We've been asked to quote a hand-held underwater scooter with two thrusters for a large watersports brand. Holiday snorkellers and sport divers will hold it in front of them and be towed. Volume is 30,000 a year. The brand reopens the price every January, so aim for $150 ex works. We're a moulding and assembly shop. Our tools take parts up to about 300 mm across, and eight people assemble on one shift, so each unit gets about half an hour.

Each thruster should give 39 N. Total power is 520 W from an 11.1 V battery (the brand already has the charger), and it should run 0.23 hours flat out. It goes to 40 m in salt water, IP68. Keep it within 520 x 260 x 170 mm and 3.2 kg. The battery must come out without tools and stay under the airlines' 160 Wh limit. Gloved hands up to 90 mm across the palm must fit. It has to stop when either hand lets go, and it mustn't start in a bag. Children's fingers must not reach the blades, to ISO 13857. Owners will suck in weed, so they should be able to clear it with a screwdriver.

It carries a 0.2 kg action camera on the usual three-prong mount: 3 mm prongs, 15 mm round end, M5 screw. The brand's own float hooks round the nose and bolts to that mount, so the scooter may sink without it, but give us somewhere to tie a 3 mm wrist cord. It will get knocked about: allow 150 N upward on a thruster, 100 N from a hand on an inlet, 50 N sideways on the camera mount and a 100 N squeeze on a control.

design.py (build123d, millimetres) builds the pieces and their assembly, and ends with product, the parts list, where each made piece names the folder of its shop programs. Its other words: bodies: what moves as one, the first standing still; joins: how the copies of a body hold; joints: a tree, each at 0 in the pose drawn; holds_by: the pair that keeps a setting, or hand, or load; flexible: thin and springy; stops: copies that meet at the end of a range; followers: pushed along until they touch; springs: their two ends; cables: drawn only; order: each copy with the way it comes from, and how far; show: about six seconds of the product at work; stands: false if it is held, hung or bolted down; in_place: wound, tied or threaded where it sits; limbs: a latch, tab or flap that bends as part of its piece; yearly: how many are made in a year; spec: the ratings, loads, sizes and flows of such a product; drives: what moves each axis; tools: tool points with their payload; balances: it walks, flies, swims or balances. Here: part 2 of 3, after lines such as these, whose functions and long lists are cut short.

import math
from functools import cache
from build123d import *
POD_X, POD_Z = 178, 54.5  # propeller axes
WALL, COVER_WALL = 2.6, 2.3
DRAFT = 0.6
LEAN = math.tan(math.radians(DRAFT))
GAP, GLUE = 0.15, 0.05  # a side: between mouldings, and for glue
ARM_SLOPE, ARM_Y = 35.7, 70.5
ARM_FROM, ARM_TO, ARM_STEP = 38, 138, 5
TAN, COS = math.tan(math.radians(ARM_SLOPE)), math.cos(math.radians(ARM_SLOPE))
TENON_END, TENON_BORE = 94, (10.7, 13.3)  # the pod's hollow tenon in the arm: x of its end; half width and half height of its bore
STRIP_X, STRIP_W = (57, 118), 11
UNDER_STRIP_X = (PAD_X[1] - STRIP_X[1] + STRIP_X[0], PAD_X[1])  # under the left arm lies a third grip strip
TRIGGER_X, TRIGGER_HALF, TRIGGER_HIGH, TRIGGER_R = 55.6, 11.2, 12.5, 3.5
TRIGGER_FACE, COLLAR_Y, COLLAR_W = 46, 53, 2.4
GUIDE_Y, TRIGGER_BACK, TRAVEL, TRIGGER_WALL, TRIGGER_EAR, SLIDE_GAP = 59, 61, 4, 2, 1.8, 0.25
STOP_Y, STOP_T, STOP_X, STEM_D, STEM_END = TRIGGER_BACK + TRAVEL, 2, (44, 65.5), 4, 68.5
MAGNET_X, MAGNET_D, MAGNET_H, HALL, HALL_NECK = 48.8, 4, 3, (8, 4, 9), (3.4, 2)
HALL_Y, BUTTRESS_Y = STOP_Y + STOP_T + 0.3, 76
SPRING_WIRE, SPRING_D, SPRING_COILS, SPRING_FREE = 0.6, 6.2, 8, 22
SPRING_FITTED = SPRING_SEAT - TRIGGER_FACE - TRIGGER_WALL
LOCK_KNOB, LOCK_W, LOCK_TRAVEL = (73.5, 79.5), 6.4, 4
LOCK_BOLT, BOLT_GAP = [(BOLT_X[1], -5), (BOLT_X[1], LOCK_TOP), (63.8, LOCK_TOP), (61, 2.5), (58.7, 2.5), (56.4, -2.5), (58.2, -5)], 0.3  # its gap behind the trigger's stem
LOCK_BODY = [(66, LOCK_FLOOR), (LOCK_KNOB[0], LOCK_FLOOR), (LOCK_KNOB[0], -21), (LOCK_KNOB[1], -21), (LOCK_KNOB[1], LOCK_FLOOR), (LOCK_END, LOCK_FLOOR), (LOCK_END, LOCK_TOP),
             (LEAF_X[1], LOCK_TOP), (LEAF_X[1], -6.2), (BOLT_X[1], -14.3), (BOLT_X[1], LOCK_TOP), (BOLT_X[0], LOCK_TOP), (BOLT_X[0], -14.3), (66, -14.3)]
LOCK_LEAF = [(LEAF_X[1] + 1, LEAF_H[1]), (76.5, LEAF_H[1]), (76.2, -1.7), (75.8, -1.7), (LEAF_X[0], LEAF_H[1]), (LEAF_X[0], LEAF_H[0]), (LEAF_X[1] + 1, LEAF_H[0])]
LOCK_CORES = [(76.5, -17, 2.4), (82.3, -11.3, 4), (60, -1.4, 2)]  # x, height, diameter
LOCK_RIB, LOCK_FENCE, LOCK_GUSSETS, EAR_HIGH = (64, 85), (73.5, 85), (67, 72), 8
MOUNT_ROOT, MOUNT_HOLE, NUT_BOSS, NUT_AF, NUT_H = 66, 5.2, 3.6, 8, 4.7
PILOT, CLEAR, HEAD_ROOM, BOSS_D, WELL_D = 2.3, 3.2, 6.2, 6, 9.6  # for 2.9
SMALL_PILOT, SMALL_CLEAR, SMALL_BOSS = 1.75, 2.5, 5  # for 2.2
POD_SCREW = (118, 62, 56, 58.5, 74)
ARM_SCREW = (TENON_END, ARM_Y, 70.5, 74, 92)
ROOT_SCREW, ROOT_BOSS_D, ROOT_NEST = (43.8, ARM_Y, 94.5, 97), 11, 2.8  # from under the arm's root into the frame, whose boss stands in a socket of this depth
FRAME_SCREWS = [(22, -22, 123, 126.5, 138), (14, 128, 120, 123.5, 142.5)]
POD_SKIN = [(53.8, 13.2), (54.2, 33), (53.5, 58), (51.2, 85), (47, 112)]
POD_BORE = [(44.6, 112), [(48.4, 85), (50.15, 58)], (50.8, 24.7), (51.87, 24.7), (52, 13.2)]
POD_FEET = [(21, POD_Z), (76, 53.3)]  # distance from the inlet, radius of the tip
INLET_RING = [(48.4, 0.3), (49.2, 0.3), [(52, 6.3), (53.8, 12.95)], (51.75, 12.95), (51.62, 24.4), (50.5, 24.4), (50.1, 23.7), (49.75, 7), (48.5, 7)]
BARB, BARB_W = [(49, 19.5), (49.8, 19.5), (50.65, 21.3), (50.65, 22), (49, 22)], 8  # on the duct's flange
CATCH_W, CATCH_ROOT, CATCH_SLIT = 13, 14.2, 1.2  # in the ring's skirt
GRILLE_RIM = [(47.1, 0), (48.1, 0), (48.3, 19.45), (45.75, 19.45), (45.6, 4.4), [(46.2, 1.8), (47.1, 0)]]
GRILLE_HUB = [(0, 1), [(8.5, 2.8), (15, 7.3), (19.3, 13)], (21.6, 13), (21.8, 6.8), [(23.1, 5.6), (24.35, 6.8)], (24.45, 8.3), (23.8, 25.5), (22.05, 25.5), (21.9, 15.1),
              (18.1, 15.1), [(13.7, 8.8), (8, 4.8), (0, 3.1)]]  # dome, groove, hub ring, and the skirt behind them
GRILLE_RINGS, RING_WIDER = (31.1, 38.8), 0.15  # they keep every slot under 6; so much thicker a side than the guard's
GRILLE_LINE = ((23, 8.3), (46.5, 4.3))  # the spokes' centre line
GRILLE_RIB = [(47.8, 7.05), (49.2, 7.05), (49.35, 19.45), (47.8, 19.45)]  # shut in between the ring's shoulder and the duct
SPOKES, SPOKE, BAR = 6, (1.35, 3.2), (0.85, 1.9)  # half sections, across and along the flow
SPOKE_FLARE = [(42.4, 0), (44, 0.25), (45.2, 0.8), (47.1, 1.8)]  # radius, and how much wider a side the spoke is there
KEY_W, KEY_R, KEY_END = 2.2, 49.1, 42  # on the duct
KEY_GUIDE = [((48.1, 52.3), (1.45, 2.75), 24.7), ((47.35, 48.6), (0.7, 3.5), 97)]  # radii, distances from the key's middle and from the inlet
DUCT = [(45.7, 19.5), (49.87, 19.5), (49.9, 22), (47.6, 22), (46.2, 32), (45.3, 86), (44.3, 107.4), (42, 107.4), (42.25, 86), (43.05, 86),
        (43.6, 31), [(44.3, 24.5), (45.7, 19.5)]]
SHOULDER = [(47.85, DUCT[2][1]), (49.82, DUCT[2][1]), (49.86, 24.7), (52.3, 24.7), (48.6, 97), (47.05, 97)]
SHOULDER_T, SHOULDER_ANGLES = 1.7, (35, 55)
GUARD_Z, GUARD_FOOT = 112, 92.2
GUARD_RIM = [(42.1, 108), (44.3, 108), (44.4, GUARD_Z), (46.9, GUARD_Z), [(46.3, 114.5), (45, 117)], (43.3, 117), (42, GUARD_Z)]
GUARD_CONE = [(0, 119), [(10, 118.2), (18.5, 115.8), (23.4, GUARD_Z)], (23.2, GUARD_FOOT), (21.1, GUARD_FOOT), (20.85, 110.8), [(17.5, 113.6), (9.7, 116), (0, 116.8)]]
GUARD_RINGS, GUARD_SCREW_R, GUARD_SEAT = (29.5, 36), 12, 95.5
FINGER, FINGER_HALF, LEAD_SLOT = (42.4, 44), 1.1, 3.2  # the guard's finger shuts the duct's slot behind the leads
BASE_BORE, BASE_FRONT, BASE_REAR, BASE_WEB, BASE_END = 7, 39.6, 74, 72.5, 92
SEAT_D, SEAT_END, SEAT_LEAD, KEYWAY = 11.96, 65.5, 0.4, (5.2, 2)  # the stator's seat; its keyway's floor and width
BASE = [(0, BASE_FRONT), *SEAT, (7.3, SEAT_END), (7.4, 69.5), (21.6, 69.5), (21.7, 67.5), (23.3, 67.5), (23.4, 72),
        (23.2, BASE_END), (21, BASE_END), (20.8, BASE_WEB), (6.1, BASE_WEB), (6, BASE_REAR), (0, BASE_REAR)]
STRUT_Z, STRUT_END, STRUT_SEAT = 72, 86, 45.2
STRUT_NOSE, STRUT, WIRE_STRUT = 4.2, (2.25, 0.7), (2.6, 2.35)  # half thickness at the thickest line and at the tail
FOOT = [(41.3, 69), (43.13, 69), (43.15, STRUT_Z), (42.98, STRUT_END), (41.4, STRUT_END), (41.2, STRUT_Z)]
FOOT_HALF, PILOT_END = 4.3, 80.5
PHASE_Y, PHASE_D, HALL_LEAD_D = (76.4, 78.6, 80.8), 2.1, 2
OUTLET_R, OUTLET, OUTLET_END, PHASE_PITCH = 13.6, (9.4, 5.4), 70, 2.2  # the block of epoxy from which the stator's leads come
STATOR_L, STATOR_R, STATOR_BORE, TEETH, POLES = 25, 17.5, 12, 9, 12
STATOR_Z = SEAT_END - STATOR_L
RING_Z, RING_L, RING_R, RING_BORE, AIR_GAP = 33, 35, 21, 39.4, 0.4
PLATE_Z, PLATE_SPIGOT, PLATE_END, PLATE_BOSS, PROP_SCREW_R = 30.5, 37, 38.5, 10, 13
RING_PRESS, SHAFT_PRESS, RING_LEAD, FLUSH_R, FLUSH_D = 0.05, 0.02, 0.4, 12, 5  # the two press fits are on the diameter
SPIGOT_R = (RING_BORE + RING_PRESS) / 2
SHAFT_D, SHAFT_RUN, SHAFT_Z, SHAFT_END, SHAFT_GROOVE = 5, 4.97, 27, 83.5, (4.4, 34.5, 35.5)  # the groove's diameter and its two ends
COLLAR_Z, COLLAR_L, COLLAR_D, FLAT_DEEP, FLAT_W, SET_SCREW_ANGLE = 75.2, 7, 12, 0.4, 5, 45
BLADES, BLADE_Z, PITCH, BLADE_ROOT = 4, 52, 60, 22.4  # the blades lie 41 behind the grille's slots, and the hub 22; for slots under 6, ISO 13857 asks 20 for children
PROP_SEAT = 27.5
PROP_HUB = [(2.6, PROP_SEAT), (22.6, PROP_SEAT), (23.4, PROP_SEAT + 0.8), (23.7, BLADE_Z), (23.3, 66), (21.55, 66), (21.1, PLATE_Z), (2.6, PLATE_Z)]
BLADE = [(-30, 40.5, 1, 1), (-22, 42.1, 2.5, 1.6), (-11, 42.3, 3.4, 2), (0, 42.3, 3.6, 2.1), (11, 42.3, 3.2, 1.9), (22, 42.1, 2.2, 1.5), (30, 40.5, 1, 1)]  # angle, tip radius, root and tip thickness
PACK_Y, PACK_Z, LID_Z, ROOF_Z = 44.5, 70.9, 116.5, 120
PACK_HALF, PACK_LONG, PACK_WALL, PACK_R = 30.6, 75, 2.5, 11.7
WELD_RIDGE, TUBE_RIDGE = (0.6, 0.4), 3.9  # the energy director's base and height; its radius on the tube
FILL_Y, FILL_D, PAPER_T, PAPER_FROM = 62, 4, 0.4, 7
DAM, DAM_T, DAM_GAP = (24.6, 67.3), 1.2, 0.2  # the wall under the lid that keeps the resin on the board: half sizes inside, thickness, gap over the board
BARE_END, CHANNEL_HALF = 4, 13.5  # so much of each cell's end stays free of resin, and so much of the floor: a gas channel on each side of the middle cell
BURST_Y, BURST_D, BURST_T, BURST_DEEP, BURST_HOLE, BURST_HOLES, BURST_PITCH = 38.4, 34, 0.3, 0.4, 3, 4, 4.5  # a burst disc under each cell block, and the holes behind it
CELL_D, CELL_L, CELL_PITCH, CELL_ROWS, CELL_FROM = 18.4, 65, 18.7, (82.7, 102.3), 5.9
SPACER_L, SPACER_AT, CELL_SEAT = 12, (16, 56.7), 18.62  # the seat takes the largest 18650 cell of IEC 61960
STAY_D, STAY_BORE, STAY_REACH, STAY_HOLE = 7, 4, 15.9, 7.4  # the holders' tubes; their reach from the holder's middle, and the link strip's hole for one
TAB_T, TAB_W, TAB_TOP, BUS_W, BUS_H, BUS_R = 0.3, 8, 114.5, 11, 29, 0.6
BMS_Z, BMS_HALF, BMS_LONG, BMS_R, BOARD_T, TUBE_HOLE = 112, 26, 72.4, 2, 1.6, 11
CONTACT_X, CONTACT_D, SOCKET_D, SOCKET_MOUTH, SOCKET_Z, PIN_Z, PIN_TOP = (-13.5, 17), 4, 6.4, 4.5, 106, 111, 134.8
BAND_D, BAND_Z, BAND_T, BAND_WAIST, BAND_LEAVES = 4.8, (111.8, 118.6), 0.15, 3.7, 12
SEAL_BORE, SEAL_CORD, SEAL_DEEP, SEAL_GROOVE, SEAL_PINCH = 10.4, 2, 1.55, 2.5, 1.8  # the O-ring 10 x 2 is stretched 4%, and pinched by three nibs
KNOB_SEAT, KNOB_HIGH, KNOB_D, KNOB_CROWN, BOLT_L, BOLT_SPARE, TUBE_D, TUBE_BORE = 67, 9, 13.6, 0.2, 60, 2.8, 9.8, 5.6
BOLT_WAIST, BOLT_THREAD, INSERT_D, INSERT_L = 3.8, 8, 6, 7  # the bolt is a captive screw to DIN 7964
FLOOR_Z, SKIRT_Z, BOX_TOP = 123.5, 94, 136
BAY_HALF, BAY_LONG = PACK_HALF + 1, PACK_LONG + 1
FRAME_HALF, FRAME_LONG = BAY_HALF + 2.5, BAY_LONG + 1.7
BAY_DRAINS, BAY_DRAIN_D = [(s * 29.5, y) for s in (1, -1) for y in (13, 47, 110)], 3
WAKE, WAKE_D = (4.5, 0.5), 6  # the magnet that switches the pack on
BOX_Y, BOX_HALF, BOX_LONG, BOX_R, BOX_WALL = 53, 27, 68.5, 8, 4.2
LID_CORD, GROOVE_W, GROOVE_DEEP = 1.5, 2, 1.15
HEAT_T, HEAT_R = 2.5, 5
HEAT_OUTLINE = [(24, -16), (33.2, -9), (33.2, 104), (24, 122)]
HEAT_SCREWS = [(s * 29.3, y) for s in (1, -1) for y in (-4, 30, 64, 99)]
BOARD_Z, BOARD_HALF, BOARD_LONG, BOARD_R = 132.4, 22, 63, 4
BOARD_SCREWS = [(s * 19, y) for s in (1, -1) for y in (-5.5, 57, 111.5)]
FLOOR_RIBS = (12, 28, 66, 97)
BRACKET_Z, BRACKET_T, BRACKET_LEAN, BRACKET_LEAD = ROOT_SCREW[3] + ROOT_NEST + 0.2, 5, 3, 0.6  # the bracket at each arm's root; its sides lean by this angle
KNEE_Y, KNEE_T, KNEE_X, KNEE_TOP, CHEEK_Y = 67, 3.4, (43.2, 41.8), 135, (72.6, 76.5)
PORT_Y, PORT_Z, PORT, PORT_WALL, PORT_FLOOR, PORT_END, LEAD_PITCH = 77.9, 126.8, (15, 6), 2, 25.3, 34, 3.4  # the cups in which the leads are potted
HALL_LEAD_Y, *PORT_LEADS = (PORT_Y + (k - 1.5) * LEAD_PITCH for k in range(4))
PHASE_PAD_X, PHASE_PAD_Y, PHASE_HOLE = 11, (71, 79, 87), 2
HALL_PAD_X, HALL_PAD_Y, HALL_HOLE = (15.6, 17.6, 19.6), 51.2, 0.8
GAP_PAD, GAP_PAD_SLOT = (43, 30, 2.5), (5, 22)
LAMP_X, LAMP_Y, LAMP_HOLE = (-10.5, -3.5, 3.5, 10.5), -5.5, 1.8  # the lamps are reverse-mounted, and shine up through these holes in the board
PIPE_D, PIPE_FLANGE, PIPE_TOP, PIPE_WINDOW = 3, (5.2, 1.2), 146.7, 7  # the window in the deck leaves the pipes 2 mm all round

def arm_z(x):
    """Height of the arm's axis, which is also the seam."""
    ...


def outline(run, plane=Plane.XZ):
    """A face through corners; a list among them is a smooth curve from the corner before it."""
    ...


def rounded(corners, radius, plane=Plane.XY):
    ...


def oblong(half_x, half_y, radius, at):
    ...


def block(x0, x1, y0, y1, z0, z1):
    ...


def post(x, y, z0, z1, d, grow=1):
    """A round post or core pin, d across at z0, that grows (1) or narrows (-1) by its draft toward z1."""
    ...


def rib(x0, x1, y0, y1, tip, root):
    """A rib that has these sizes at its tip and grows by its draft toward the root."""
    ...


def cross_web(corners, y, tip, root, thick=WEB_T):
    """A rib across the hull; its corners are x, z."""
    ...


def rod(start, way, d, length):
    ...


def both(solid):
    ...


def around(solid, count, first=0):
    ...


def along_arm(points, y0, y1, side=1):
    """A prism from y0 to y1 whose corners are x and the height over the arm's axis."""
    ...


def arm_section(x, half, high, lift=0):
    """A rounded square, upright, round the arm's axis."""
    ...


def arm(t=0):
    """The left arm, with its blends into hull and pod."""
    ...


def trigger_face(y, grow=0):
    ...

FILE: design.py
def make_light_pipe():
    """One for each lamp: it leads the light up through heat plate and deck to the tinted panel. The water presses its flange on to the plate."""
    r, (flange, thick), plate = PIPE_D / 2, PIPE_FLANGE, BOX_TOP + HEAT_T
    foot, top = BOARD_Z + BOARD_T + 0.3 - plate, PIPE_TOP - plate
    with BuildPart() as pipe:
        add([post(0, 0, 0, foot, PIPE_D, -1), post(0, 0, 0, thick, flange, -1), post(0, 0, thick, top, PIPE_D, -1)])
    return pipe.part


# ================================================================ Triggers and lock
def make_left_trigger():
    inside, middle, magnet = TRIGGER_FACE + TRIGGER_WALL, arm_z(TRIGGER_X), arm_z(MAGNET_X)
    with BuildPart() as trigger:
        loft([trigger_face(TRIGGER_FACE, -0.16), trigger_face(TRIGGER_BACK)], ruled=True)
        fillet(trigger.edges().group_by(Axis.Y)[0], 3)
        add(along_arm([(TRIGGER_X + u * (TRIGGER_HALF + TRIGGER_EAR), v * EAR_HIGH) for u, v in ((-1, -1), (1, -1), (1, 1), (-1, 1))], GUIDE_Y, TRIGGER_BACK))
        loft([trigger_face(inside, -TRIGGER_WALL - 0.1), trigger_face(TRIGGER_BACK, 0.05 - TRIGGER_WALL)], ruled=True, mode=Mode.SUBTRACT)
        add(Solid.make_cone(STEM_D / 2 + 0.15, STEM_D / 2 - 0.07, STEM_END - inside, Plane((TRIGGER_X, inside, middle), z_dir=(0, 1, 0))))
        add(Solid.make_cone(3.35, 3.2, TRIGGER_BACK - inside, Plane((MAGNET_X, inside, magnet), z_dir=(0, 1, 0))))
        add(Solid.make_cone(1.3, 1.45, TRIGGER_BACK - inside, Plane((MAGNET_X, inside, magnet), z_dir=(0, 1, 0))), mode=Mode.SUBTRACT)
        add(rod((MAGNET_X, TRIGGER_BACK, magnet), (0, -1, 0), MAGNET_D + 2 * GLUE, MAGNET_H), mode=Mode.SUBTRACT)
    return trigger.part


def make_right_trigger():
    with BuildPart() as trigger:
        add(make_left_trigger().mirror(Plane.YZ))
    return trigger.part


def make_trigger_spring():
    with BuildPart() as spring:
        revolve(outline([(SPRING_D / 2 - SPRING_WIRE, 0), (SPRING_D / 2, 0), (SPRING_D / 2, SPRING_FITTED), (SPRING_D / 2 - SPRING_WIRE, SPRING_FITTED)]))
    return spring.part


def make_lock_slider():
    """Pushed inboard, its bolt stands behind the right trigger's stem, in line with the finger. Its posts run under the upper shell's rail, and its leaf clicks over the ridge on that rail."""
    back = ARM_Y + LOCK_W / 2
    with BuildPart() as slider:
        for corners, deep in ((LOCK_BODY, LOCK_W), (LOCK_LEAF, LOCK_W), (LOCK_BOLT, back - STEM_END - BOLT_GAP)):
            extrude(outline([(-x, arm_z(x) + h) for x, h in corners], Plane.XZ.offset(-back)), deep, dir=(0, -1, 0), taper=DRAFT)
        add([rod((-x, back, arm_z(x) + h), (0, -1, 0), d, LOCK_W) for x, h, d in LOCK_CORES], mode=Mode.SUBTRACT)
    return slider.part


def make_hall_switch():
    """Its lead is potted in, and leaves by the neck. The magnet gives 15 mT at its face at rest, under 30 on a locked trigger, 60 after 3 of the 4 mm, and 113 at the stop."""
    with BuildPart() as switch:
        Box(*HALL, align=(Align.CENTER, Align.MIN, Align.CENTER))
        fillet(switch.edges().filter_by(Axis.Y), 0.8)
        add(rod((0, HALL[1] / 2, HALL[2] / 2), (0, 0, 1), *HALL_NECK))
    return switch.part


# ================================================================ Pod. Apart from the shell, its pieces stand along z, with the inlet at z = 0
POD_ORIGIN = Vector(POD_X, 0, POD_Z)


def tenon_bore(start):
    """The way for the motor's leads, from x = start through the pod's wall."""
    half, high = TENON_BORE
    return Solid.make_loft([arm_section(x, half + (grow := max(ARM_TO - x, 0) / COS * LEAN), high + grow / COS) for x in (start, ARM_TO)], ruled=True).translate(-POD_ORIGIN)


def tenon_notch(screw, way):
    """The room of a screw's two bosses, which pin the tenon; it is open the given way."""
    x, y, _, top, _ = screw
    with BuildPart() as notch:
        for d, reach in ((BOSS_D + 0.4, 30), (WELL_D + 0.3, -30)):
            with BuildSketch(Plane((x, y, top + GAP), x_dir=way, z_dir=(0, 0, 1))):
                Circle(d / 2 + GAP)
                Polygon((0, -d / 2 - GAP), (8, -d / 2 - 2 * GAP), (8, d / 2 + 2 * GAP), (0, d / 2 + GAP), align=None)
            extrude(amount=reach)
    return notch.part.translate(-POD_ORIGIN)


def make_left_pod_shell():
    """Its hollow tenon fills the arm's end: it is bonded into the upper shell, and the lower shell closes on it. Its ribs take every aft load of grille and thruster."""
    shoulder = Solid.extrude(outline(SHOULDER, Plane.XZ.offset(3)), (0, 6, 0)) & rib(40, 60, -SHOULDER_T / 2, SHOULDER_T / 2, SHOULDER[0][1], SHOULDER[-1][1])
    with BuildPart() as shell:
        revolve(outline([POD_SKIN[0], POD_SKIN[1:], (0, POD_SKIN[-1][1]), (0, POD_SKIN[0][1])], Plane.XY), Axis.Y)
        add((arm(WALL + 2 * GLUE) & block(TENON_END, POD_X, 0, 120, 0, 120)).translate(-POD_ORIGIN))
        for y, tip in POD_FEET:
            with Locations((0, y, 1.6 - tip)):
                Sphere(1.6)
        revolve(outline([(0, POD_SKIN[-1][1]), *POD_BORE, (0, POD_SKIN[0][1])], Plane.XY), Axis.Y, mode=Mode.SUBTRACT)
        for s in (1, -1):
            loft([outline([(r0, s * w0), (r1, s * w0), (r1, s * w1), (r0, s * w1)], Plane.XZ.offset(-y)) for (r0, r1), (w0, w1), y in KEY_GUIDE], ruled=True)
        add([r.rotate(Axis.X, -90) for angle in SHOULDER_ANGLES for r in around(shoulder, 4, angle)])
        add(tenon_bore(TENON_END - 1), mode=Mode.SUBTRACT)
        add([tenon_notch(POD_SCREW, (0, -1, 0)), tenon_notch(ARM_SCREW, (-1, 0, 0))], mode=Mode.SUBTRACT)
    return shell.part


def make_right_pod_shell():
    with BuildPart() as shell:
        add(make_left_pod_shell().mirror(Plane.YZ))
    return shell.part


def catch_windows():
    (inner, front), *_, (_, rear) = BARB
    return around(block(-BARB_W / 2 - 0.3, BARB_W / 2 + 0.3, inner, 70, front - 0.2, rear + 0.05), 2)


def make_inlet_ring():
    """It shuts the grille in. Two catches snap over barbs on the duct; the pod shell keeps them shut, and outside it a fingernail lifts them.
    It stands clear of the pod's faces, so that no load of the thruster passes through it."""
    skirt, end = INLET_RING[4]
    with BuildPart() as ring:
        revolve(outline(INLET_RING))
        add([slit for s in (1, -1) for slit in around(rib(s * CATCH_W / 2, s * (CATCH_W / 2 + CATCH_SLIT), BARB[0][0] - 1, skirt + 1, CATCH_ROOT, end + 1), 2)], mode=Mode.SUBTRACT)
        add(catch_windows(), mode=Mode.SUBTRACT)
    return ring.part


def grille_z(r):
    (r0, z0), (r1, z1) = GRILLE_LINE
    return z0 + (z1 - z0) * (r - r0) / (r1 - r0)


def spoke_section(r, z, wider=0):
    return Wire([Edge.make_ellipse(SPOKE[1], SPOKE[0] + wider, Plane((r, 0, z), x_dir=(0, 0, 1), z_dir=(1, 0, 0)))])


def spoke(r0, z0, r1, z1):
    return Solid.extrude(Face(spoke_section(r0, z0)), (r1 - r0, 0, z1 - z0))


def bar(r, z, wider=0):
    return Face(Wire([Edge.make_ellipse(BAR[1], BAR[0] + wider, Plane((r, 0, z), x_dir=(0, 0, 1), z_dir=(0, 1, 0)))]))


def make_front_grille():
    stations = [(GRILLE_LINE[0][0], 0), *SPOKE_FLARE]
    with BuildPart() as grille:
        revolve([outline(GRILLE_RIM), outline(GRILLE_HUB), *[bar(r, grille_z(r), RING_WIDER) for r in GRILLE_RINGS]])
        add(around(Solid.make_loft([spoke_section(r, grille_z(r), wider) for r, wider in stations], ruled=True), SPOKES))
        add(around(Solid.extrude(outline(GRILLE_RIB, Plane.XZ.offset(2)), (0, 4, 0)) & rib(40, 55, -0.9, 0.9, 0, 20), SPOKES))
        add(block(-49.3, -48.1, -0.95, 0.95, DUCT[0][1] - 1, DUCT[2][1] - 0.2))  # its key
    return grille.part


def duct_pins():
    """The four screw holes with their seats, and the slot for the motor's leads, which is open aft so that the duct slides past them."""
    pins = around(rod((41, 0, STRUT_Z), (1, 0, 0), SMALL_CLEAR, 5).fuse(rod((STRUT_SEAT, 0, STRUT_Z), (1, 0, 0), 4.8, 70)), 4)
    return pins, block(-120, -41, -LEAD_SLOT / 2, LEAD_SLOT / 2, PHASE_Y[0] - 1.2, DUCT[6][1])


def make_duct():
    pins, slot = duct_pins()
    with BuildPart() as duct:
        revolve(outline(DUCT))
        add(rib(45.6, KEY_R, -KEY_W / 2, KEY_W / 2, KEY_END, DUCT[2][1] - 0.1))
        add(around(Solid.extrude(outline(BARB, Plane.YZ.offset(-BARB_W / 2)), (BARB_W, 0, 0)), 2))
        add([*pins, slot, block(-53, -47.8, -1.25, 1.25, 19, DUCT[2][1] + 0.01)], mode=Mode.SUBTRACT)
    return duct.part


def strut(thick, tail):
    with BuildPart() as foil:
        with BuildSketch(Plane.YZ.offset(22.2)):
            with Locations((0, STRUT_Z)):
                Ellipse(thick, STRUT_NOSE)
                Rectangle(4 * thick, 2 * STRUT_NOSE, align=(Align.CENTER, Align.MIN), mode=Mode.SUBTRACT)
            Polygon((-thick, STRUT_Z), (thick, STRUT_Z), (tail, STRUT_END), (-tail, STRUT_END), align=None)
        extrude(amount=19.8)
    return foil.part


def strut_pilots():
    return around(Solid.make_cone(SMALL_PILOT / 2 - 0.06, SMALL_PILOT / 2 + 0.4, 40, Plane((34, 0, STRUT_Z), z_dir=(1, 0, 0))), 4)


def lead_outlet(z0, z1, grow=0):
    return Solid.extrude(oblong(OUTLET[0] / 2 + grow, OUTLET[1] / 2 + grow, 1.5 + grow, (-OUTLET_R, 0, z0)), (0, 0, z1 - z0))


def make_motor_base(moulded=False):
    """Bearing tube, hub and four struts in one; the inboard strut is a channel for the leads. The stator's seat and the bore are cut in one chucking, so that the air gap is even."""
    floor, wide = KEYWAY
    with BuildPart() as base:
        revolve(outline(BASE))
        if moulded:
            add(post(0, 0, BASE_FRONT, SEAT_END, SEAT_D + 0.4))
        add(rib(floor, 8, -wide / 2, wide / 2, SEAT_END, BASE_FRONT), mode=Mode.SUBTRACT)
        add([strut(*(WIRE_STRUT if k == 2 else STRUT)).rotate(Axis.Z, 90 * k) for k in range(4)])
        add(around(Solid.revolve(outline(FOOT), 20, Axis.Z).rotate(Axis.Z, -10) & rib(30, 50, -FOOT_HALF, FOOT_HALF, STRUT_END + 1, 60), 4))
        add(around(post(0, GUARD_SCREW_R, BASE_END, BASE_WEB - 1, BOSS_D), 2))
        add(around(post(0, GUARD_SCREW_R, BASE_END, PILOT_END, PILOT, -1).fuse(post(0, GUARD_SCREW_R, PILOT_END, 69, CLEAR)), 2), mode=Mode.SUBTRACT)
        add([rib(-50, -19, -1.25, 1.25, PHASE_Y[0] - 1.4, BASE_END + 1), lead_outlet(69, BASE_WEB + 1, 0.3)], mode=Mode.SUBTRACT)
        add(around(rib(19, 25, -3, 3, COLLAR_Z - 0.5, BASE_END + 1), 2, SET_SCREW_ANGLE), mode=Mode.SUBTRACT)  # rinse slots, and the way for the collar's key
        add(strut_pilots(), mode=Mode.SUBTRACT)
        add(post(0, 0, BASE_REAR, BASE_FRONT, BASE_BORE - 0.2, -1) if moulded else rod((0, 0, 30), (0, 0, 1), BASE_BORE, 50), mode=Mode.SUBTRACT)
    return base.part


def make_rear_guard():
    """Its two screws draw the duct on to the pod's ribs, and its flange on to the pod's rim. It is drawn free, 0.2 short of the motor's base:
    the spokes give that much under 90 N, and so take up the mouldings' tolerances. A finger keeps the leads in their channel."""
    cone = Solid.revolve(outline([(0, 118), (10, 117.2), (18, 114.8), (22, 111), (22, BASE_END), (0, BASE_END)]), 360, Axis.Z)
    with BuildPart() as guard:
        revolve([outline(GUARD_RIM), outline(GUARD_CONE), *[bar(r, GUARD_Z) for r in GUARD_RINGS]])
        add(around(spoke(21.6, GUARD_Z - 0.3, 43.4, GUARD_Z), SPOKES))
        add(around(post(0, GUARD_SCREW_R, GUARD_FOOT, 120, WELL_D) & cone, 2))
        add(rib(-FINGER[1], -FINGER[0], -FINGER_HALF, FINGER_HALF, PHASE_Y[2] + PHASE_D, GUARD_RIM[0][1]))
        add(around(post(0, GUARD_SCREW_R, GUARD_SEAT, 121, HEAD_ROOM).fuse(rod((0, GUARD_SCREW_R, 90), (0, 0, 1), CLEAR, 6)), 2), mode=Mode.SUBTRACT)
    return guard.part


def blade_plane(angle):
    return Plane.XZ.rotated((0, 0, angle))


def blade_z(angle):
    return BLADE_Z + PITCH * angle / 360


def flush_holes():
    """The propeller's own pressure drives water through the air gap and out of these, with the heat, the sand and the salt."""
    return around(rod((FLUSH_R, 0, PROP_SEAT - 1), (0, 0, 1), FLUSH_D, RING_Z - PROP_SEAT + 2), 4, 45)


def make_left_propeller():
    blade = Solid.make_loft([outline([(BLADE_ROOT, blade_z(a) - root / 2), (r, blade_z(a) - tip / 2), (r, blade_z(a) + tip / 2), (BLADE_ROOT, blade_z(a) + root / 2)], blade_plane(a)).outer_wire() for a, r, root, tip in BLADE])
    with BuildPart() as propeller:
        revolve(outline(PROP_HUB))
        add(around(blade, BLADES))
        with PolarLocations(PROP_SCREW_R, 2):
            Hole(CLEAR / 2, 80)
        add(flush_holes(), mode=Mode.SUBTRACT)
    return propeller.part


def make_right_propeller():
    with BuildPart() as propeller:
        add(make_left_propeller().mirror(Plane.XZ))
    return propeller.part


ROTOR_PLATE = [(PLATE_BOSS / 2 - 0.3, PLATE_END), (PLATE_BOSS / 2, PLATE_END - 0.3), (PLATE_BOSS / 2, PLATE_SPIGOT), (SPIGOT_R - RING_LEAD, PLATE_SPIGOT), (SPIGOT_R, PLATE_SPIGOT - RING_LEAD),
               (SPIGOT_R, RING_Z), (RING_R, RING_Z), (RING_R, PLATE_Z + 0.3), (RING_R - 0.3, PLATE_Z)]


def make_rotor_plate():
    """Aluminium, to keep the air gap against the magnets' side pull; hard anodised, and both press fits are sealed with retaining compound. Bore and spigot are cut in one chucking."""
    bore = SHAFT_D / 2
    with BuildPart() as plate:
        revolve(outline([*ROTOR_PLATE, (bore + 0.3, PLATE_Z), (bore, PLATE_Z + 0.3), (bore, PLATE_END - 0.3), (bore + 0.3, PLATE_END)]))
        with PolarLocations(PROP_SCREW_R, 2):
            Hole(1.5, 2 * PLATE_END)  # M3
        with PolarLocations(FLUSH_R, 4, 45):
            Hole(FLUSH_D / 2, 2 * PLATE_END)
    return plate.part


def make_rotor_shaft():
    """Its plain end centres it in the rotor plate, and a knurl behind the groove carries the torque."""
    seat, run, flat = (SHAFT_D + SHAFT_PRESS) / 2, SHAFT_RUN / 2, COLLAR_Z + COLLAR_L / 2
    neck, start, end = SHAFT_GROOVE
    with BuildPart() as shaft:
        revolve(outline([(0, SHAFT_Z), (seat - 0.4, SHAFT_Z), (seat, SHAFT_Z + 0.4), (seat, start), (neck / 2, start), (neck / 2, end), (seat, end), (seat, PLATE_END),
                         (run, PLATE_END), (run, SHAFT_END - 0.4), (run - 0.4, SHAFT_END), (0, SHAFT_END)]))
        add(block(run - FLAT_DEEP, 5, -5, 5, flat - FLAT_W / 2, flat + FLAT_W / 2), mode=Mode.SUBTRACT)
    return shaft.part


def make_shaft_collar():
    with BuildPart() as collar:
        with Locations((0, 0, COLLAR_L / 2)):
            Cylinder(COLLAR_D / 2, COLLAR_L)
            Hole(SHAFT_D / 2)
        chamfer(collar.edges().filter_by(GeomType.CIRCLE), 0.3)
        add(rod((0, 0, COLLAR_L / 2), (1, 0, 0), 3, COLLAR_D), mode=Mode.SUBTRACT)  # M3
    return collar.part


def make_motor_stator():
    with BuildPart() as stator:
        with BuildSketch(Plane.XY.offset(STATOR_Z)):
            Circle(STATOR_R)
            Circle(STATOR_R - 1.3, mode=Mode.SUBTRACT)
            with PolarLocations(STATOR_R, TEETH, 0):
                Rectangle(4, 1.8, mode=Mode.SUBTRACT)
            Circle(8.6)
            with PolarLocations(12.4, TEETH, 180 / TEETH):
                Rectangle(8.4, 3.4)
            Circle(STATOR_BORE / 2, mode=Mode.SUBTRACT)
        extrude(amount=STATOR_L)
        coil = Solid.make_loft([rounded([(-w, STATOR_Z - 2.5), (w, STATOR_Z - 2.5), (w, STATOR_Z + STATOR_L + 2.5), (-w, STATOR_Z + STATOR_L + 2.5)], 2.4, Plane.YZ.offset(r)).outer_wire() for r, w in ((8.8, 3), (15.2, 5))], ruled=True)
        add(around(coil, TEETH, 180 / TEETH))
        add(lead_outlet(STATOR_Z + STATOR_L + 1, OUTLET_END))
        add(Solid.make_cone(STATOR_BORE / 2, STATOR_BORE / 2 + SEAT_LEAD, SEAT_LEAD, Plane.XY.offset(SEAT_END - SEAT_LEAD)), mode=Mode.SUBTRACT)
        add(block(KEYWAY[0] + 2 * GLUE, STATOR_BORE / 2 + 1, GLUE - KEYWAY[1] / 2, KEYWAY[1] / 2 - GLUE, STATOR_Z, SEAT_END - SEAT_LEAD))  # its key
    return stator.part


def make_magnet_ring():
    with BuildPart() as ring:
        revolve(outline([(RING_BORE / 2, RING_Z + RING_LEAD), (RING_BORE / 2 + RING_LEAD, RING_Z), (RING_R, RING_Z), (RING_R, RING_Z + RING_L), (RING_BORE / 2, RING_Z + RING_L)]))
        magnet = [(STATOR_R + AIR_GAP, STATOR_Z), (RING_BORE / 2 + 0.1, STATOR_Z), (RING_BORE / 2 + 0.1, STATOR_Z + STATOR_L), (STATOR_R + AIR_GAP, STATOR_Z + STATOR_L)]
        add(around(Solid.revolve(outline(magnet), 25, Axis.Z), POLES))
    return ring.part


# ================================================================ Inner frame and electronics
def port(end, grow=0):
    """The inside of the left potting cup, from its floor to x = end."""
    half_y, half_z = PORT[0] / 2 + grow, PORT[1] / 2 + grow
    corners = [(PORT_Y + u * half_y, PORT_Z + v * half_z) for u, v in ((-1, -1), (1, -1), (1, 1), (-1, 1))]
    return Solid.extrude_taper(rounded(corners, 2 + grow, Plane.YZ.offset(PORT_FLOOR)), (end - PORT_FLOOR, 0, 0), -DRAFT)


def lead_holes(end, play):
    return [rod((BOX_HALF - BOX_WALL - 1, y, PORT_Z), (1, 0, 0), PHASE_D + play, end - BOX_HALF + BOX_WALL + 1) for y in (HALL_LEAD_Y, *PORT_LEADS)]


def box_line(inset, z):
    return oblong(BOX_HALF - inset, BOX_LONG - inset, BOX_R - inset, (0, BOX_Y, z))


def bracket_room(low):
    """All that lies between the left bracket's leaning sides, from z = low to the box's floor."""
    front, rear = KNEE_Y - KNEE_T / 2 - (KNEE_TOP - FLOOR_Z) * LEAN, CHEEK_Y[1]
    lean = (FLOOR_Z - low) * math.tan(math.radians(BRACKET_LEAN))
    return Solid.extrude(outline([(front + lean, low), (rear - lean, low), (rear, FLOOR_Z), (front, FLOOR_Z)], Plane.YZ.offset(FRAME_HALF - 1)), (50, 0, 0))


def arm_bracket():
    """A boss between a knee and a cheek. It ties the bottom of the left arm to the frame, which carries the arms' moment across the open bay."""
    x, y, _, foot = ROOT_SCREW
    skirt, back, shelf, r = FRAME_HALF - 1, HEAT_SCREWS[0][0] + 1, BRACKET_Z + BRACKET_T, BOSS_D / 2
    heel = lambda reach: [(skirt, FLOOR_Z), (skirt, BRACKET_Z), (reach - BRACKET_T * LEAN, BRACKET_Z), (reach, shelf)]
    knee = [*heel(KNEE_X[0]), (KNEE_X[1], FLOOR_Z), (skirt, KNEE_TOP), (back + (KNEE_TOP - FLOOR_Z) * LEAN, KNEE_TOP), (back, FLOOR_Z)]
    with BuildPart() as bracket:
        extrude(outline([*heel(x + 2), (FRAME_HALF, FLOOR_Z)], Plane.XZ.offset(2 - y)), CHEEK_Y[1] - y + 2, dir=(0, 1, 0))
        add(rib(FRAME_HALF + (FLOOR_Z - shelf) * LEAN, 60, KNEE_Y, CHEEK_Y[0], shelf, FLOOR_Z), mode=Mode.SUBTRACT)
        add(cross_web(knee, KNEE_Y, KNEE_TOP, BRACKET_Z, KNEE_T))
        add(block(0, 60, 0, 99, BRACKET_Z, FLOOR_Z) - bracket_room(BRACKET_Z), mode=Mode.SUBTRACT)
        add([post(x, y, foot + BRACKET_LEAD, shelf, BOSS_D), Solid.make_cone(r - BRACKET_LEAD, r, BRACKET_LEAD, Plane((x, y, foot)))])
        add(post(x, y, foot, shelf, PILOT, -1), mode=Mode.SUBTRACT)
    return bracket.part

def make_inner_frame():
    """The battery's bay below, the dry box above; glass-filled, for the 4 bar at 40 m. The floor of each potting cup spaces the leads and dams the resin."""
    (fx, fy, seat, top, _), (rx, ry, *_) = FRAME_SCREWS
    high, cup = BOX_TOP - FLOOR_Z, PORT[0] / 2 + PORT_WALL
    with BuildPart() as frame:
        extrude(oblong(FRAME_HALF, FRAME_LONG, 5, (0, PACK_Y, FLOOR_Z)), FLOOR_Z - SKIRT_Z, dir=(0, 0, -1), taper=DRAFT)
        extrude(oblong(BAY_HALF, BAY_LONG, 2.5, (0, PACK_Y, ROOF_Z)), ROOF_Z - SKIRT_Z, dir=(0, 0, -1), taper=-DRAFT, mode=Mode.SUBTRACT)
        extrude(oblong(rx + 5, 10, 4, (0, ry - 5, FLOOR_Z)), FLOOR_Z - ROOF_Z, dir=(0, 0, -1), taper=DRAFT)
        extrude(box_line(0, BOX_TOP), high, dir=(0, 0, -1), taper=-DRAFT)
        extrude(box_line(BOX_WALL, BOX_TOP), high, dir=(0, 0, -1), taper=DRAFT, mode=Mode.SUBTRACT)
        extrude(box_line((BOX_WALL - GROOVE_W) / 2, BOX_TOP) - box_line((BOX_WALL + GROOVE_W) / 2, BOX_TOP), GROOVE_DEEP, dir=(0, 0, -1), mode=Mode.SUBTRACT)
        add([post(x, y, BOX_TOP, FLOOR_Z, SMALL_BOSS + 0.4) for x, y in HEAT_SCREWS])
        add([post(x, y, BOARD_Z, FLOOR_Z, SMALL_BOSS) for x, y in BOARD_SCREWS])
        add(both(rib(BOX_HALF - 1, PORT_END, PORT_Y - cup, PORT_Y + cup, PORT_Z + PORT[1] / 2 + PORT_WALL, FLOOR_Z)))
        add(both(arm_bracket()))
        add(post(*WAKE, FLOOR_Z + MAGNET_H, FLOOR_Z, WAKE_D + 3) - rod((*WAKE, FLOOR_Z), (0, 0, 1), WAKE_D + 2 * GLUE, MAGNET_H))
        add([rib(-BOX_HALF + 3, BOX_HALF - 3, y - 1, y + 1, FLOOR_Z + 2, FLOOR_Z) for y in FLOOR_RIBS])
        add([post(0, PACK_Y, BOARD_Z - 0.3, FLOOR_Z, 11), *[post(x, PACK_Y, BOARD_Z - 5, FLOOR_Z, 8.5) for x in CONTACT_X], *both(post(fx, fy, top, FLOOR_Z, WELL_D))])
        add([post(x, y, z, FLOOR_Z, SMALL_PILOT, -1) for spots, z in ((HEAT_SCREWS, BOX_TOP), (BOARD_SCREWS, BOARD_Z)) for x, y in spots], mode=Mode.SUBTRACT)
        add(rod((0, PACK_Y, ROOF_Z), (0, 0, 1), INSERT_D, KNOB_SEAT + BOLT_L + BOLT_SPARE - ROOF_Z), mode=Mode.SUBTRACT)  # for the M5 insert and the bolt's tip
        add([rod((x, y, ROOF_Z), (0, 0, 1), BAY_DRAIN_D, FLOOR_Z - ROOF_Z) for x, y in BAY_DRAINS], mode=Mode.SUBTRACT)
        for x in CONTACT_X:
            add([rod((x, PACK_Y, ROOF_Z), (0, 0, 1), 6.6, 1.5), rod((x, PACK_Y, ROOF_Z), (0, 0, 1), CONTACT_D + 2 * GLUE, 10)], mode=Mode.SUBTRACT)
        add([*both(post(fx, fy, seat, ROOF_Z, HEAD_ROOM)), *[h for x, y, *_ in FRAME_SCREWS for h in both(rod((x, y, ROOF_Z), (0, 0, 1), CLEAR, 8))]], mode=Mode.SUBTRACT)
        add(both(port(PORT_END + 1).fuse(*lead_holes(PORT_FLOOR + 1, 0.1))), mode=Mode.SUBTRACT)
    return frame.part


def heat_plate_corners():
    return HEAT_OUTLINE + [(-x, y) for x, y in HEAT_OUTLINE[::-1]]


def make_heat_plate():
    """The lid of the dry box; the water that floods the hull cools it."""
    with BuildPart() as plate:
        extrude(rounded(heat_plate_corners(), HEAT_R), HEAT_T, dir=(0, 0, 1))
        with Locations(*HEAT_SCREWS):
            Hole(SMALL_CLEAR / 2, HEAT_T + 1)
        with Locations(*[(x, LAMP_Y) for x in LAMP_X]):
            Hole(PIPE_D / 2 + GLUE, HEAT_T + 1)
    return plate.part


def make_lid_seal():
    """An O-ring as it lies in the groove of the dry box."""
    line = box_line(BOX_WALL / 2, 0).outer_wire()
    with BuildPart() as seal:
        with BuildSketch(Plane(line @ 0, z_dir=line % 0)):
            Circle(LID_CORD / 2)
        sweep(path=line)
    return seal.part


def make_wire_potting():
    """Poured with the box on its side, once the leads are soldered and the board is down; the water presses it on to the cup's floor."""
    with BuildPart() as potting:
        add(port(PORT_END, -0.02))
        add(lead_holes(PORT_END + 1, 0.02), mode=Mode.SUBTRACT)
    return potting.part


def make_gap_pad():
    with BuildPart() as pad:
        with BuildSketch():
            RectangleRounded(*GAP_PAD[:2], 2)
            with GridLocations(2 * PHASE_PAD_X, 0, 2, 1):
                SlotOverall(GAP_PAD_SLOT[1], GAP_PAD_SLOT[0], rotation=90, mode=Mode.SUBTRACT)
        extrude(amount=GAP_PAD[2])
    return pad.part


def on_board(x, y):
    """A place in the product, on the main board, which hangs with its parts downward."""
    return -x, y - BOX_Y


def make_main_board():
    with BuildPart() as board:
        with BuildSketch():
            RectangleRounded(2 * BOARD_HALF, 2 * BOARD_LONG, BOARD_R)
            with Locations(*[on_board(x, y) for x, y in BOARD_SCREWS]):
                Circle(SMALL_CLEAR / 2, mode=Mode.SUBTRACT)
            with Locations(*[on_board(x, PACK_Y) for x in CONTACT_X]):
                Circle(CONTACT_D / 2 + 0.1, mode=Mode.SUBTRACT)
            with Locations(*[on_board(s * PHASE_PAD_X, y) for s in (1, -1) for y in PHASE_PAD_Y]):
                Circle(PHASE_HOLE / 2, mode=Mode.SUBTRACT)
            with Locations(*[on_board(s * x, HALL_PAD_Y) for s in (1, -1) for x in HALL_PAD_X]):
                Circle(HALL_HOLE / 2, mode=Mode.SUBTRACT)
            with Locations(*[on_board(x, LAMP_Y) for x in LAMP_X]):
                Circle(LAMP_HOLE / 2, mode=Mode.SUBTRACT)
        extrude(amount=BOARD_T)
    return board.part


CONTACT_PIN = [(0, PIN_Z), (1.3, PIN_Z), (CONTACT_D / 2, PIN_Z + 1.5), (CONTACT_D / 2, ROOF_Z + 0.1), (3.25, ROOF_Z + 0.1), (3.25, ROOF_Z + 1.5),
               (CONTACT_D / 2, ROOF_Z + 1.5), (CONTACT_D / 2, PIN_TOP - 0.4), (CONTACT_D / 2 - 0.4, PIN_TOP), (0, PIN_TOP)]


def make_contact_pin():
    """A solid 4 mm pin; the spring is in the socket."""
    with BuildPart() as pin:
        revolve(outline(CONTACT_PIN))
    return pin.part


# ================================================================ Battery pack
SOCKET_TOP, SOCKET_FLOOR, SOCKET_FLANGE = ROOF_Z - 0.2, PIN_Z - 1, LID_Z - 1
CONTACT_SOCKET = [(0, SOCKET_Z), (SOCKET_D / 2 - 0.3, SOCKET_Z), (SOCKET_D / 2, SOCKET_Z + 0.3), (SOCKET_D / 2, BMS_Z + BOARD_T), (3.8, BMS_Z + BOARD_T), (3.8, SOCKET_FLANGE),
                  (SOCKET_D / 2, SOCKET_FLANGE), (SOCKET_D / 2, SOCKET_TOP - 0.2), (SOCKET_D / 2 - 0.2, SOCKET_TOP)]


def make_contact_socket():
    """The pin touches only the band in its recess, and may stand 0.25 off centre any way."""
    r, (low, high) = SOCKET_MOUTH / 2, BAND_Z
    with BuildPart() as socket:
        revolve(outline([*CONTACT_SOCKET, (r + 0.3, SOCKET_TOP), (r, SOCKET_TOP - 0.3), (r, high), (BAND_D / 2, high), (BAND_D / 2, low), (r, low), (r, SOCKET_FLOOR),
                         (0, SOCKET_FLOOR - r * math.tan(math.radians(20)))]))
    return socket.part


def make_contact_band():
    """A split cage of leaves, drawn free: the pin presses each of them out by 0.15."""
    low, high = BAND_Z[0] + 0.1, BAND_Z[1] - 0.1
    rim, hem = BAND_D / 2 - BAND_T, 0.7
    inside = [(rim, low), (rim, low + hem), (BAND_WAIST / 2, (low + high) / 2), (rim, high - hem), (rim, high)]
    with BuildPart() as band:
        revolve(outline(inside + [(r + BAND_T, z) for r, z in inside[::-1]]))
        add([*around(block(1, 3, -0.1, 0.1, low + hem, high - hem), BAND_LEAVES), block(1, 3, -0.5, 0.5, low, high)], mode=Mode.SUBTRACT)
    return band.part


def tub(t, edge):
    with BuildPart() as shape:
        with BuildSketch(Plane.XY.offset(PACK_Z + t)):
            Rectangle(2 * (PACK_HALF - t), 2 * (PACK_LONG - t))
        extrude(amount=LID_Z - PACK_Z - t, taper=-DRAFT)
        fillet(shape.edges().filter_by(Axis.Y).group_by(Axis.Z)[0], PACK_R - t)
        fillet([e for f in (shape.faces().sort_by(Axis.Y)[0], shape.faces().sort_by(Axis.Y)[-1]) for e in f.edges() if e.center().Z < LID_Z - 1], edge)
    return shape.part


def tube_bore():
    return post(0, 0, PACK_Z + INSERT_L + 1, LID_Z, TUBE_BORE)


def make_pack_case():
    """Under each cell block, eight holes lead from the gas channels to a burst disc, which the water presses on to its seat. An insert in the tube keeps the bolt captive."""
    with BuildPart() as case:
        add(tub(0, 3))
        add(tub(PACK_WALL, 0.6), mode=Mode.SUBTRACT)
        add(post(0, 0, LID_Z, PACK_Z + PACK_WALL, TUBE_D))
        add([tube_bore(), rod((0, 0, PACK_Z), (0, 0, 1), INSERT_D, INSERT_L + 1)], mode=Mode.SUBTRACT)
        with Locations(*[Location((0, s * BURST_Y, PACK_Z), (180, 0, 0)) for s in (1, -1)]):
            Hole(BURST_D / 2 + GAP, BURST_DEEP)
            with GridLocations(CELL_PITCH, BURST_PITCH, 2, BURST_HOLES):
                Hole(BURST_HOLE / 2, PACK_WALL)
    return case.part


def dam_floor(z):
    """The part of the board that lies inside the lid's dam and outside its collar round the tube."""
    return oblong(*DAM, 1, (0, 0, z)) - Face(Wire.make_circle(TUBE_HOLE / 2 + 1, Plane.XY.offset(z)))


def make_pack_lid():
    """It is welded to the case's rim and tube by ultrasound. The energy directors are drawn as moulded: they melt into the case as the lid sinks by their height,
    and nothing else touches the lid meanwhile. The room inside the dam is then filled through one of the two holes, and its air leaves by the other."""
    flare, (base, high) = (LID_Z - PACK_Z) * LEAN, WELD_RIDGE
    line = lambda inset: oblong(PACK_HALF + flare - inset, PACK_LONG + flare - inset, 3 - inset, (0, 0, LID_Z))
    lip_x, lip_y = (v + flare - PACK_WALL - GAP for v in (PACK_HALF, PACK_LONG))
    with BuildPart() as lid:
        extrude(line((PACK_WALL - base) / 2), high, dir=(0, 0, -1), taper=30)
        extrude(line((PACK_WALL + base) / 2), high, dir=(0, 0, -1), taper=-30, mode=Mode.SUBTRACT)
        revolve(outline([(TUBE_RIDGE + s * w, LID_Z - z) for s, w, z in ((-1, base / 2, 0), (1, base / 2, 0), (1, 0.06, high), (-1, 0.06, high))]))
        extrude(line(0), ROOF_Z - LID_Z, dir=(0, 0, 1), taper=2)
        extrude(oblong(lip_x, lip_y, 1.6, (0, 0, LID_Z)) - oblong(lip_x - 1.2, lip_y - 1.2, 0.5, (0, 0, LID_Z)), 1.5, dir=(0, 0, -1))
        with BuildSketch(Plane.XY.offset(LID_Z)):
            RectangleRounded(2 * (DAM[0] + DAM_T), 2 * (DAM[1] + DAM_T), 1 + DAM_T)
            add(dam_floor(0), mode=Mode.SUBTRACT)
            Circle(TUBE_HOLE / 2 - 0.2, mode=Mode.SUBTRACT)
        extrude(amount=BMS_Z + BOARD_T + DAM_GAP - LID_Z)
        holes = [(0, 0, TUBE_BORE), *[(x, 0, SOCKET_D + 4 * GLUE) for x in CONTACT_X], *[(0, s * FILL_Y, FILL_D) for s in (1, -1)]]
        add([rod((x, y, LID_Z), (0, 0, 1), d, 5) for x, y, d in holes], mode=Mode.SUBTRACT)
        with BuildSketch(Plane.XY.offset(ROOF_Z)):
            with Locations(*[(x, 0) for x in CONTACT_X]):
                Circle(SEAL_BORE / 2 + SEAL_GROOVE)
                Circle(SEAL_BORE / 2, mode=Mode.SUBTRACT)
                with PolarLocations(SEAL_BORE / 2 + SEAL_PINCH + 0.8, 3, 90):
                    Circle(0.8, mode=Mode.SUBTRACT)
        extrude(amount=-SEAL_DEEP, mode=Mode.SUBTRACT)
    return lid.part


def holder_bar():
    with BuildPart() as bar_:
        with BuildSketch():
            Rectangle(2 * (PACK_HALF - PACK_WALL), 10)
        extrude(amount=SPACER_L / 2, both=True, taper=DRAFT)
        add(both(post(CELL_PITCH / 2, 0, STAY_REACH, 0, STAY_D)))
    return bar_.part


def make_cell_holder():
    """It spaces six cells, and centres them in the case. Its two tubes reach past the cells' ends: they locate the link strip, and stay the case's end walls against the depth."""
    rows = CELL_ROWS[1] - CELL_ROWS[0]
    with BuildPart() as holder:
        add(holder_bar())
        add([post(x, y, 0, z, CELL_SEAT) for x in (-CELL_PITCH, 0, CELL_PITCH) for y in (-rows / 2, rows / 2) for z in (-SPACER_L, SPACER_L)], mode=Mode.SUBTRACT)
        add([post(s * x, 0, 0, z, d) for x, d in ((CELL_PITCH / 2, STAY_BORE), (25.3, 2.6)) for s in (1, -1) for z in (-SPACER_L, STAY_REACH)], mode=Mode.SUBTRACT)
    return holder.part


PAPER = (2 * BMS_HALF, CELL_FROM + CELL_L - PAPER_FROM - 0.5)


def make_insulator():
    """Fish paper between the cells and the board."""
    with BuildPart() as paper:
        extrude(oblong(PAPER[0] / 2, PAPER[1] / 2, BMS_R, (0, 0, 0)), PAPER_T, dir=(0, 0, 1))
    return paper.part


def bus_corners(columns):
    half, top = (BUS_W + (columns - 1) * CELL_PITCH) / 2, TAB_TOP - sum(CELL_ROWS) / 2
    side = [(half, -BUS_H / 2), (half, BUS_H / 2), (TAB_W / 2, BUS_H / 2), (TAB_W / 2, top)]
    return side + [(-x, y) for x, y in side[::-1]]


def bus(columns):
    with BuildPart() as strip_:
        extrude(rounded(bus_corners(columns), BUS_R), TAB_T, dir=(0, 0, 1))
    return strip_.part


def make_link_strip():
    """It joins two columns of cells in series."""
    with BuildPart() as link:
        add(bus(2))
        Hole(STAY_HOLE / 2, 2 * TAB_T)
    return link.part


def make_end_strip():
    return bus(1)


INNER_TABS, OUTER_TABS = (-CELL_PITCH, CELL_PITCH / 2), (CELL_PITCH, -CELL_PITCH / 2)  # x of the end strip, x of the link strip
TAB_SLOT = (TAB_W + 1.2, 1)
INNER_SLOT_Y, OUTER_SLOT_Y = CELL_FROM - TAB_SLOT[1] / 2, CELL_FROM + CELL_L + TAB_T - TAB_SLOT[1] / 2  # every tab passes through a plated slot


def make_pack_board():
    with BuildPart() as board:
        with BuildSketch():
            RectangleRounded(2 * BMS_HALF, 2 * BMS_LONG, BMS_R)
            Circle(TUBE_HOLE / 2, mode=Mode.SUBTRACT)
            with Locations(*[(x, 0) for x in CONTACT_X]):
                Circle(SOCKET_D / 2 + 0.1, mode=Mode.SUBTRACT)
            with Locations(*[(x, s * y) for tabs, y in ((INNER_TABS, INNER_SLOT_Y), (OUTER_TABS, OUTER_SLOT_Y)) for x in tabs for s in (1, -1)]):
                SlotOverall(*TAB_SLOT, mode=Mode.SUBTRACT)
        extrude(amount=BOARD_T)
    return board.part


def make_pack_potting():
    """Soft resin, cast round one block of cells in a fixture that holds them by their ends, and then bedded in the case: it backs the walls against the depth, and leads the heat to them.
    Both ends of every cell stay bare, and two channels join the rooms at the ends, so that the gas of any cell reaches both burst discs."""
    start, end = CELL_FROM + BARE_END, CELL_FROM + CELL_L - BARE_END
    with BuildPart() as potting:
        add(tub(PACK_WALL, 0.6) & block(-PACK_HALF, PACK_HALF, start, end, PACK_Z, BMS_Z - PAPER_T))
        add(block(-CHANNEL_HALF, CHANNEL_HALF, start, end, PACK_Z, CELL_ROWS[0]), mode=Mode.SUBTRACT)
        for piece, places in ((holder_bar(), HOLDERS[:2]), (make_cell(), CELLS[:6])):
            add([PACK.inverse() * place * piece for place in places], mode=Mode.SUBTRACT)
    return potting.part


def make_board_potting():
    """It covers the board's parts, and passes the depth's load from the lid to the cell blocks."""
    top = BMS_Z + BOARD_T
    with BuildPart() as potting:
        extrude(dam_floor(top), LID_Z - top, dir=(0, 0, 1))
        add([rod((0, s * FILL_Y, LID_Z), (0, 0, 1), FILL_D, 3) for s in (1, -1)])
        for piece, places in ((make_end_strip(), strip_places(0)), (make_link_strip(), strip_places(1)), (turned([*CONTACT_SOCKET, (0, SOCKET_TOP)]), CONTACTS)):
            add([PACK.inverse() * place * piece for place in places], mode=Mode.SUBTRACT)
    return potting.part


def make_lock_knob():
    """Wings moulded over the bolt's head; the origin is the bolt's, and the face toward -z bears on the pack.
    Undone, the bolt slides out 41 mm and hangs by its thread on the pack's insert: the fingers get behind the wings, and pull the pack out."""
    face, r = KNOB_SEAT - PACK_Z, KNOB_D / 2
    top = face + KNOB_HIGH
    with BuildPart() as knob:
        revolve(outline([(0, face), (2.5, face), (r, face + KNOB_CROWN), (r, top - KNOB_CROWN), (0, top)]))
        extrude(oblong(1.6, 20, 1.5, (0, 0, face + 0.5)), KNOB_HIGH - 1, dir=(0, 0, 1), taper=2)
        add(make_lock_bolt(), mode=Mode.SUBTRACT)
    return knob.part


# ================================================================ Standard parts
def pan_screw(d, length, head, high, point):
    with BuildPart() as screw:
        revolve(outline([(0, high), (head * 0.33, high), (head / 2, high * 0.55), (head / 2, 0), (d / 2, 0), (d / 2, point - length), (max(d / 2 - point, d / 10), -length), (0, -length)]))
        with BuildSketch(Plane.XY.offset(high)):
            Rectangle(head * 0.52, d * 0.22)
            Rectangle(d * 0.22, head * 0.52)
        extrude(amount=-high * 0.6, mode=Mode.SUBTRACT)
    return screw.part


def tapping_screw(d, length):
    return pan_screw(d, length, round(1.9 * d, 1), 0.83 * d, 0.8 * d)


def hexagon(af, high):
    with BuildPart() as head:
        with BuildSketch():
            RegularPolygon(af / 2, 6, major_radius=False)
        extrude(amount=high)
        revolve(outline([(0, 0), (af / 2, 0), (af * 0.6, 0.6), (af * 0.6, high - 0.6), (af / 2, high), (0, high)]), mode=Mode.INTERSECT)
    return head.part


def make_nut():
    with BuildPart() as nut:
        add(hexagon(NUT_AF, NUT_H))
        Hole(2.5, 2 * NUT_H)
    return nut.part


def make_lock_bolt():
    with BuildPart() as bolt:
        add(hexagon(NUT_AF, 3.5))
        revolve(outline([(0, 0), (BOLT_WAIST / 2, 0), (BOLT_WAIST / 2, BOLT_THREAD - BOLT_L + 0.6), (2.5, BOLT_THREAD - BOLT_L), (2.5, 0.6 - BOLT_L), (1.9, -BOLT_L), (0, -BOLT_L)]))
    return bolt.part


def turned(corners):
    with BuildPart() as part:
        revolve(outline(corners))
    return part.part


def make_set_screw():
    with BuildPart() as screw:
        revolve(outline([(0, 0), (1.5, 0), (1.5, -3.64), (1.15, -4), (0, -4)]))
        with BuildSketch():
            RegularPolygon(0.75, 6, major_radius=False)
        extrude(amount=-1.5, mode=Mode.SUBTRACT)
    return screw.part


def make_contact_seal():
    with BuildPart() as seal:
        Torus((SEAL_BORE + SEAL_CORD) / 2, SEAL_CORD / 2)
    return seal.part


def make_cell():
    r = CELL_D / 2
    return turned([(0, 0), (r - 0.4, 0), (r, 0.5), (r, CELL_L - 1.7), (r - 0.4, CELL_L - 1.2), (3.3, CELL_L - 1.2), (3.3, CELL_L), (0, CELL_L)])


def make_bush():
    return turned([(2.5, -4), (3.2, -4), (3.5, -3.5), (3.5, 0), (5.5, 0), (5.5, 1), (2.8, 1), (2.5, 0.7)])


def make_burst_disc():
    return turned([(0, 0), (BURST_D / 2, 0), (BURST_D / 2, BURST_T), (0, BURST_T)])


def make_magnet(d):
    return turned([(0, 0), (d / 2, 0), (d / 2, MAGNET_H), (0, MAGNET_H)])


def make_insert():
    return turned([(2.5, 0), (INSERT_D / 2, 0), (INSERT_D / 2, -INSERT_L), (2.5, -INSERT_L)])


# ================================================================ Places
def facing(at, way, x_dir=None):
    return Plane(at, x_dir=x_dir, z_dir=way).location


SIDES, DOWN = (1, -1), (0, 0, -1)  # left, right
PODS = [Pos(s * POD_X, 0, POD_Z) * Rot(-90, 0, 0) * Rot(0, 0, 90 - 90 * s) for s in SIDES]
ROTORS = [pod * Rot(0, 0, SET_SCREW_ANGLE) for pod in PODS]
ARMS = [Pos(), Pos(0, 2 * ARM_Y, 0) * Rot(0, 0, 180)]
STRIP_TURN_X = (STRIP_X[0] + UNDER_STRIP_X[1]) / 2
UNDER_ARM = Pos(2 * STRIP_TURN_X, 0, 2 * arm_z(STRIP_TURN_X)) * Rot(0, 180, 0)
HALLS = [Pos(s * MAGNET_X, HALL_Y, arm_z(MAGNET_X)) for s in SIDES]
PACK, PACK_BOARD, CONTACTS = Pos(0, PACK_Y, 0), Pos(0, PACK_Y, BMS_Z), [Pos(x, PACK_Y, 0) for x in CONTACT_X]
PAPERS = [Pos(0, PACK_Y + s * (PAPER_FROM + PAPER[1] / 2), BMS_Z - PAPER_T) for s in SIDES]
KNOB = facing((0, PACK_Y, KNOB_SEAT), DOWN, (1, 0, 0))
CELL_MID = sum(CELL_ROWS) / 2
HOLDERS = [facing((0, PACK_Y + s * y, CELL_MID), (0, s * out, 0), (1, 0, 0)) for s in SIDES for y, out in zip(SPACER_AT, (-1, 1))]
# The middle column of each block lies the other way round: three in series, four in parallel
CELLS = [facing((c * CELL_PITCH, PACK_Y + s * (CELL_FROM + (0 if c else CELL_L)), z), (0, s if c else -s, 0)) for s in SIDES for z in CELL_ROWS for c in (-1, 0, 1)]


def strip_places(k):
    return [place for s in SIDES for place in (facing((INNER_TABS[k], PACK_Y + s * CELL_FROM, CELL_MID), (0, -s, 0), (s, 0, 0)),
                                               facing((OUTER_TABS[k], PACK_Y + s * (CELL_FROM + CELL_L), CELL_MID), (0, s, 0), (-s, 0, 0)))]


def phase_lead(s, k):
    """From the stator along the strut, through the tenon, behind the arm's bosses and the lock, and through its cup to the main board."""
    inward, up_arm = [-s, 0, 0], [-s * COS, 0, TAN * COS]
    in_arm = lambda x, y, lift: ([s * x, y, arm_z(x) + lift + (1 - k) * 2.4], up_arm)
    twist = ([s * (POD_X - 51.5), 78.4 + (k - 1) * 1.6, POD_Z + 1.5 + (1 - k) * 1.6], [-s * 0.95, 0, 0.3])
    root = POD_X - OUTLET_R + (k - 1) * PHASE_PITCH
    way = [([s * root, OUTLET_END, POD_Z], [0, 1, 0]), *[([s * x, PHASE_Y[k], POD_Z], inward) for x in (root - PHASE_Y[k] + OUTLET_END, POD_X - 44)], twist,
           in_arm(POD_X - 61, 78.2, 0), in_arm(94, 78.2, 0), in_arm(66, 78.2, 4.5), in_arm(50, 77.6 + 1.5 * k, 6),
           *[([s * x, PORT_LEADS[k], PORT_Z], inward) for x in (PORT_END, BOX_HALF - BOX_WALL)], ([s * PHASE_PAD_X, PHASE_PAD_Y[k], BOARD_Z], [-s * 0.6, (k - 1) * 0.45, 0.65])]
    return {"d": PHASE_D, "finish": ("blue", "yellow", "black")[k] + " rubber", "through": [["frame", p, d] for p, d in way]}
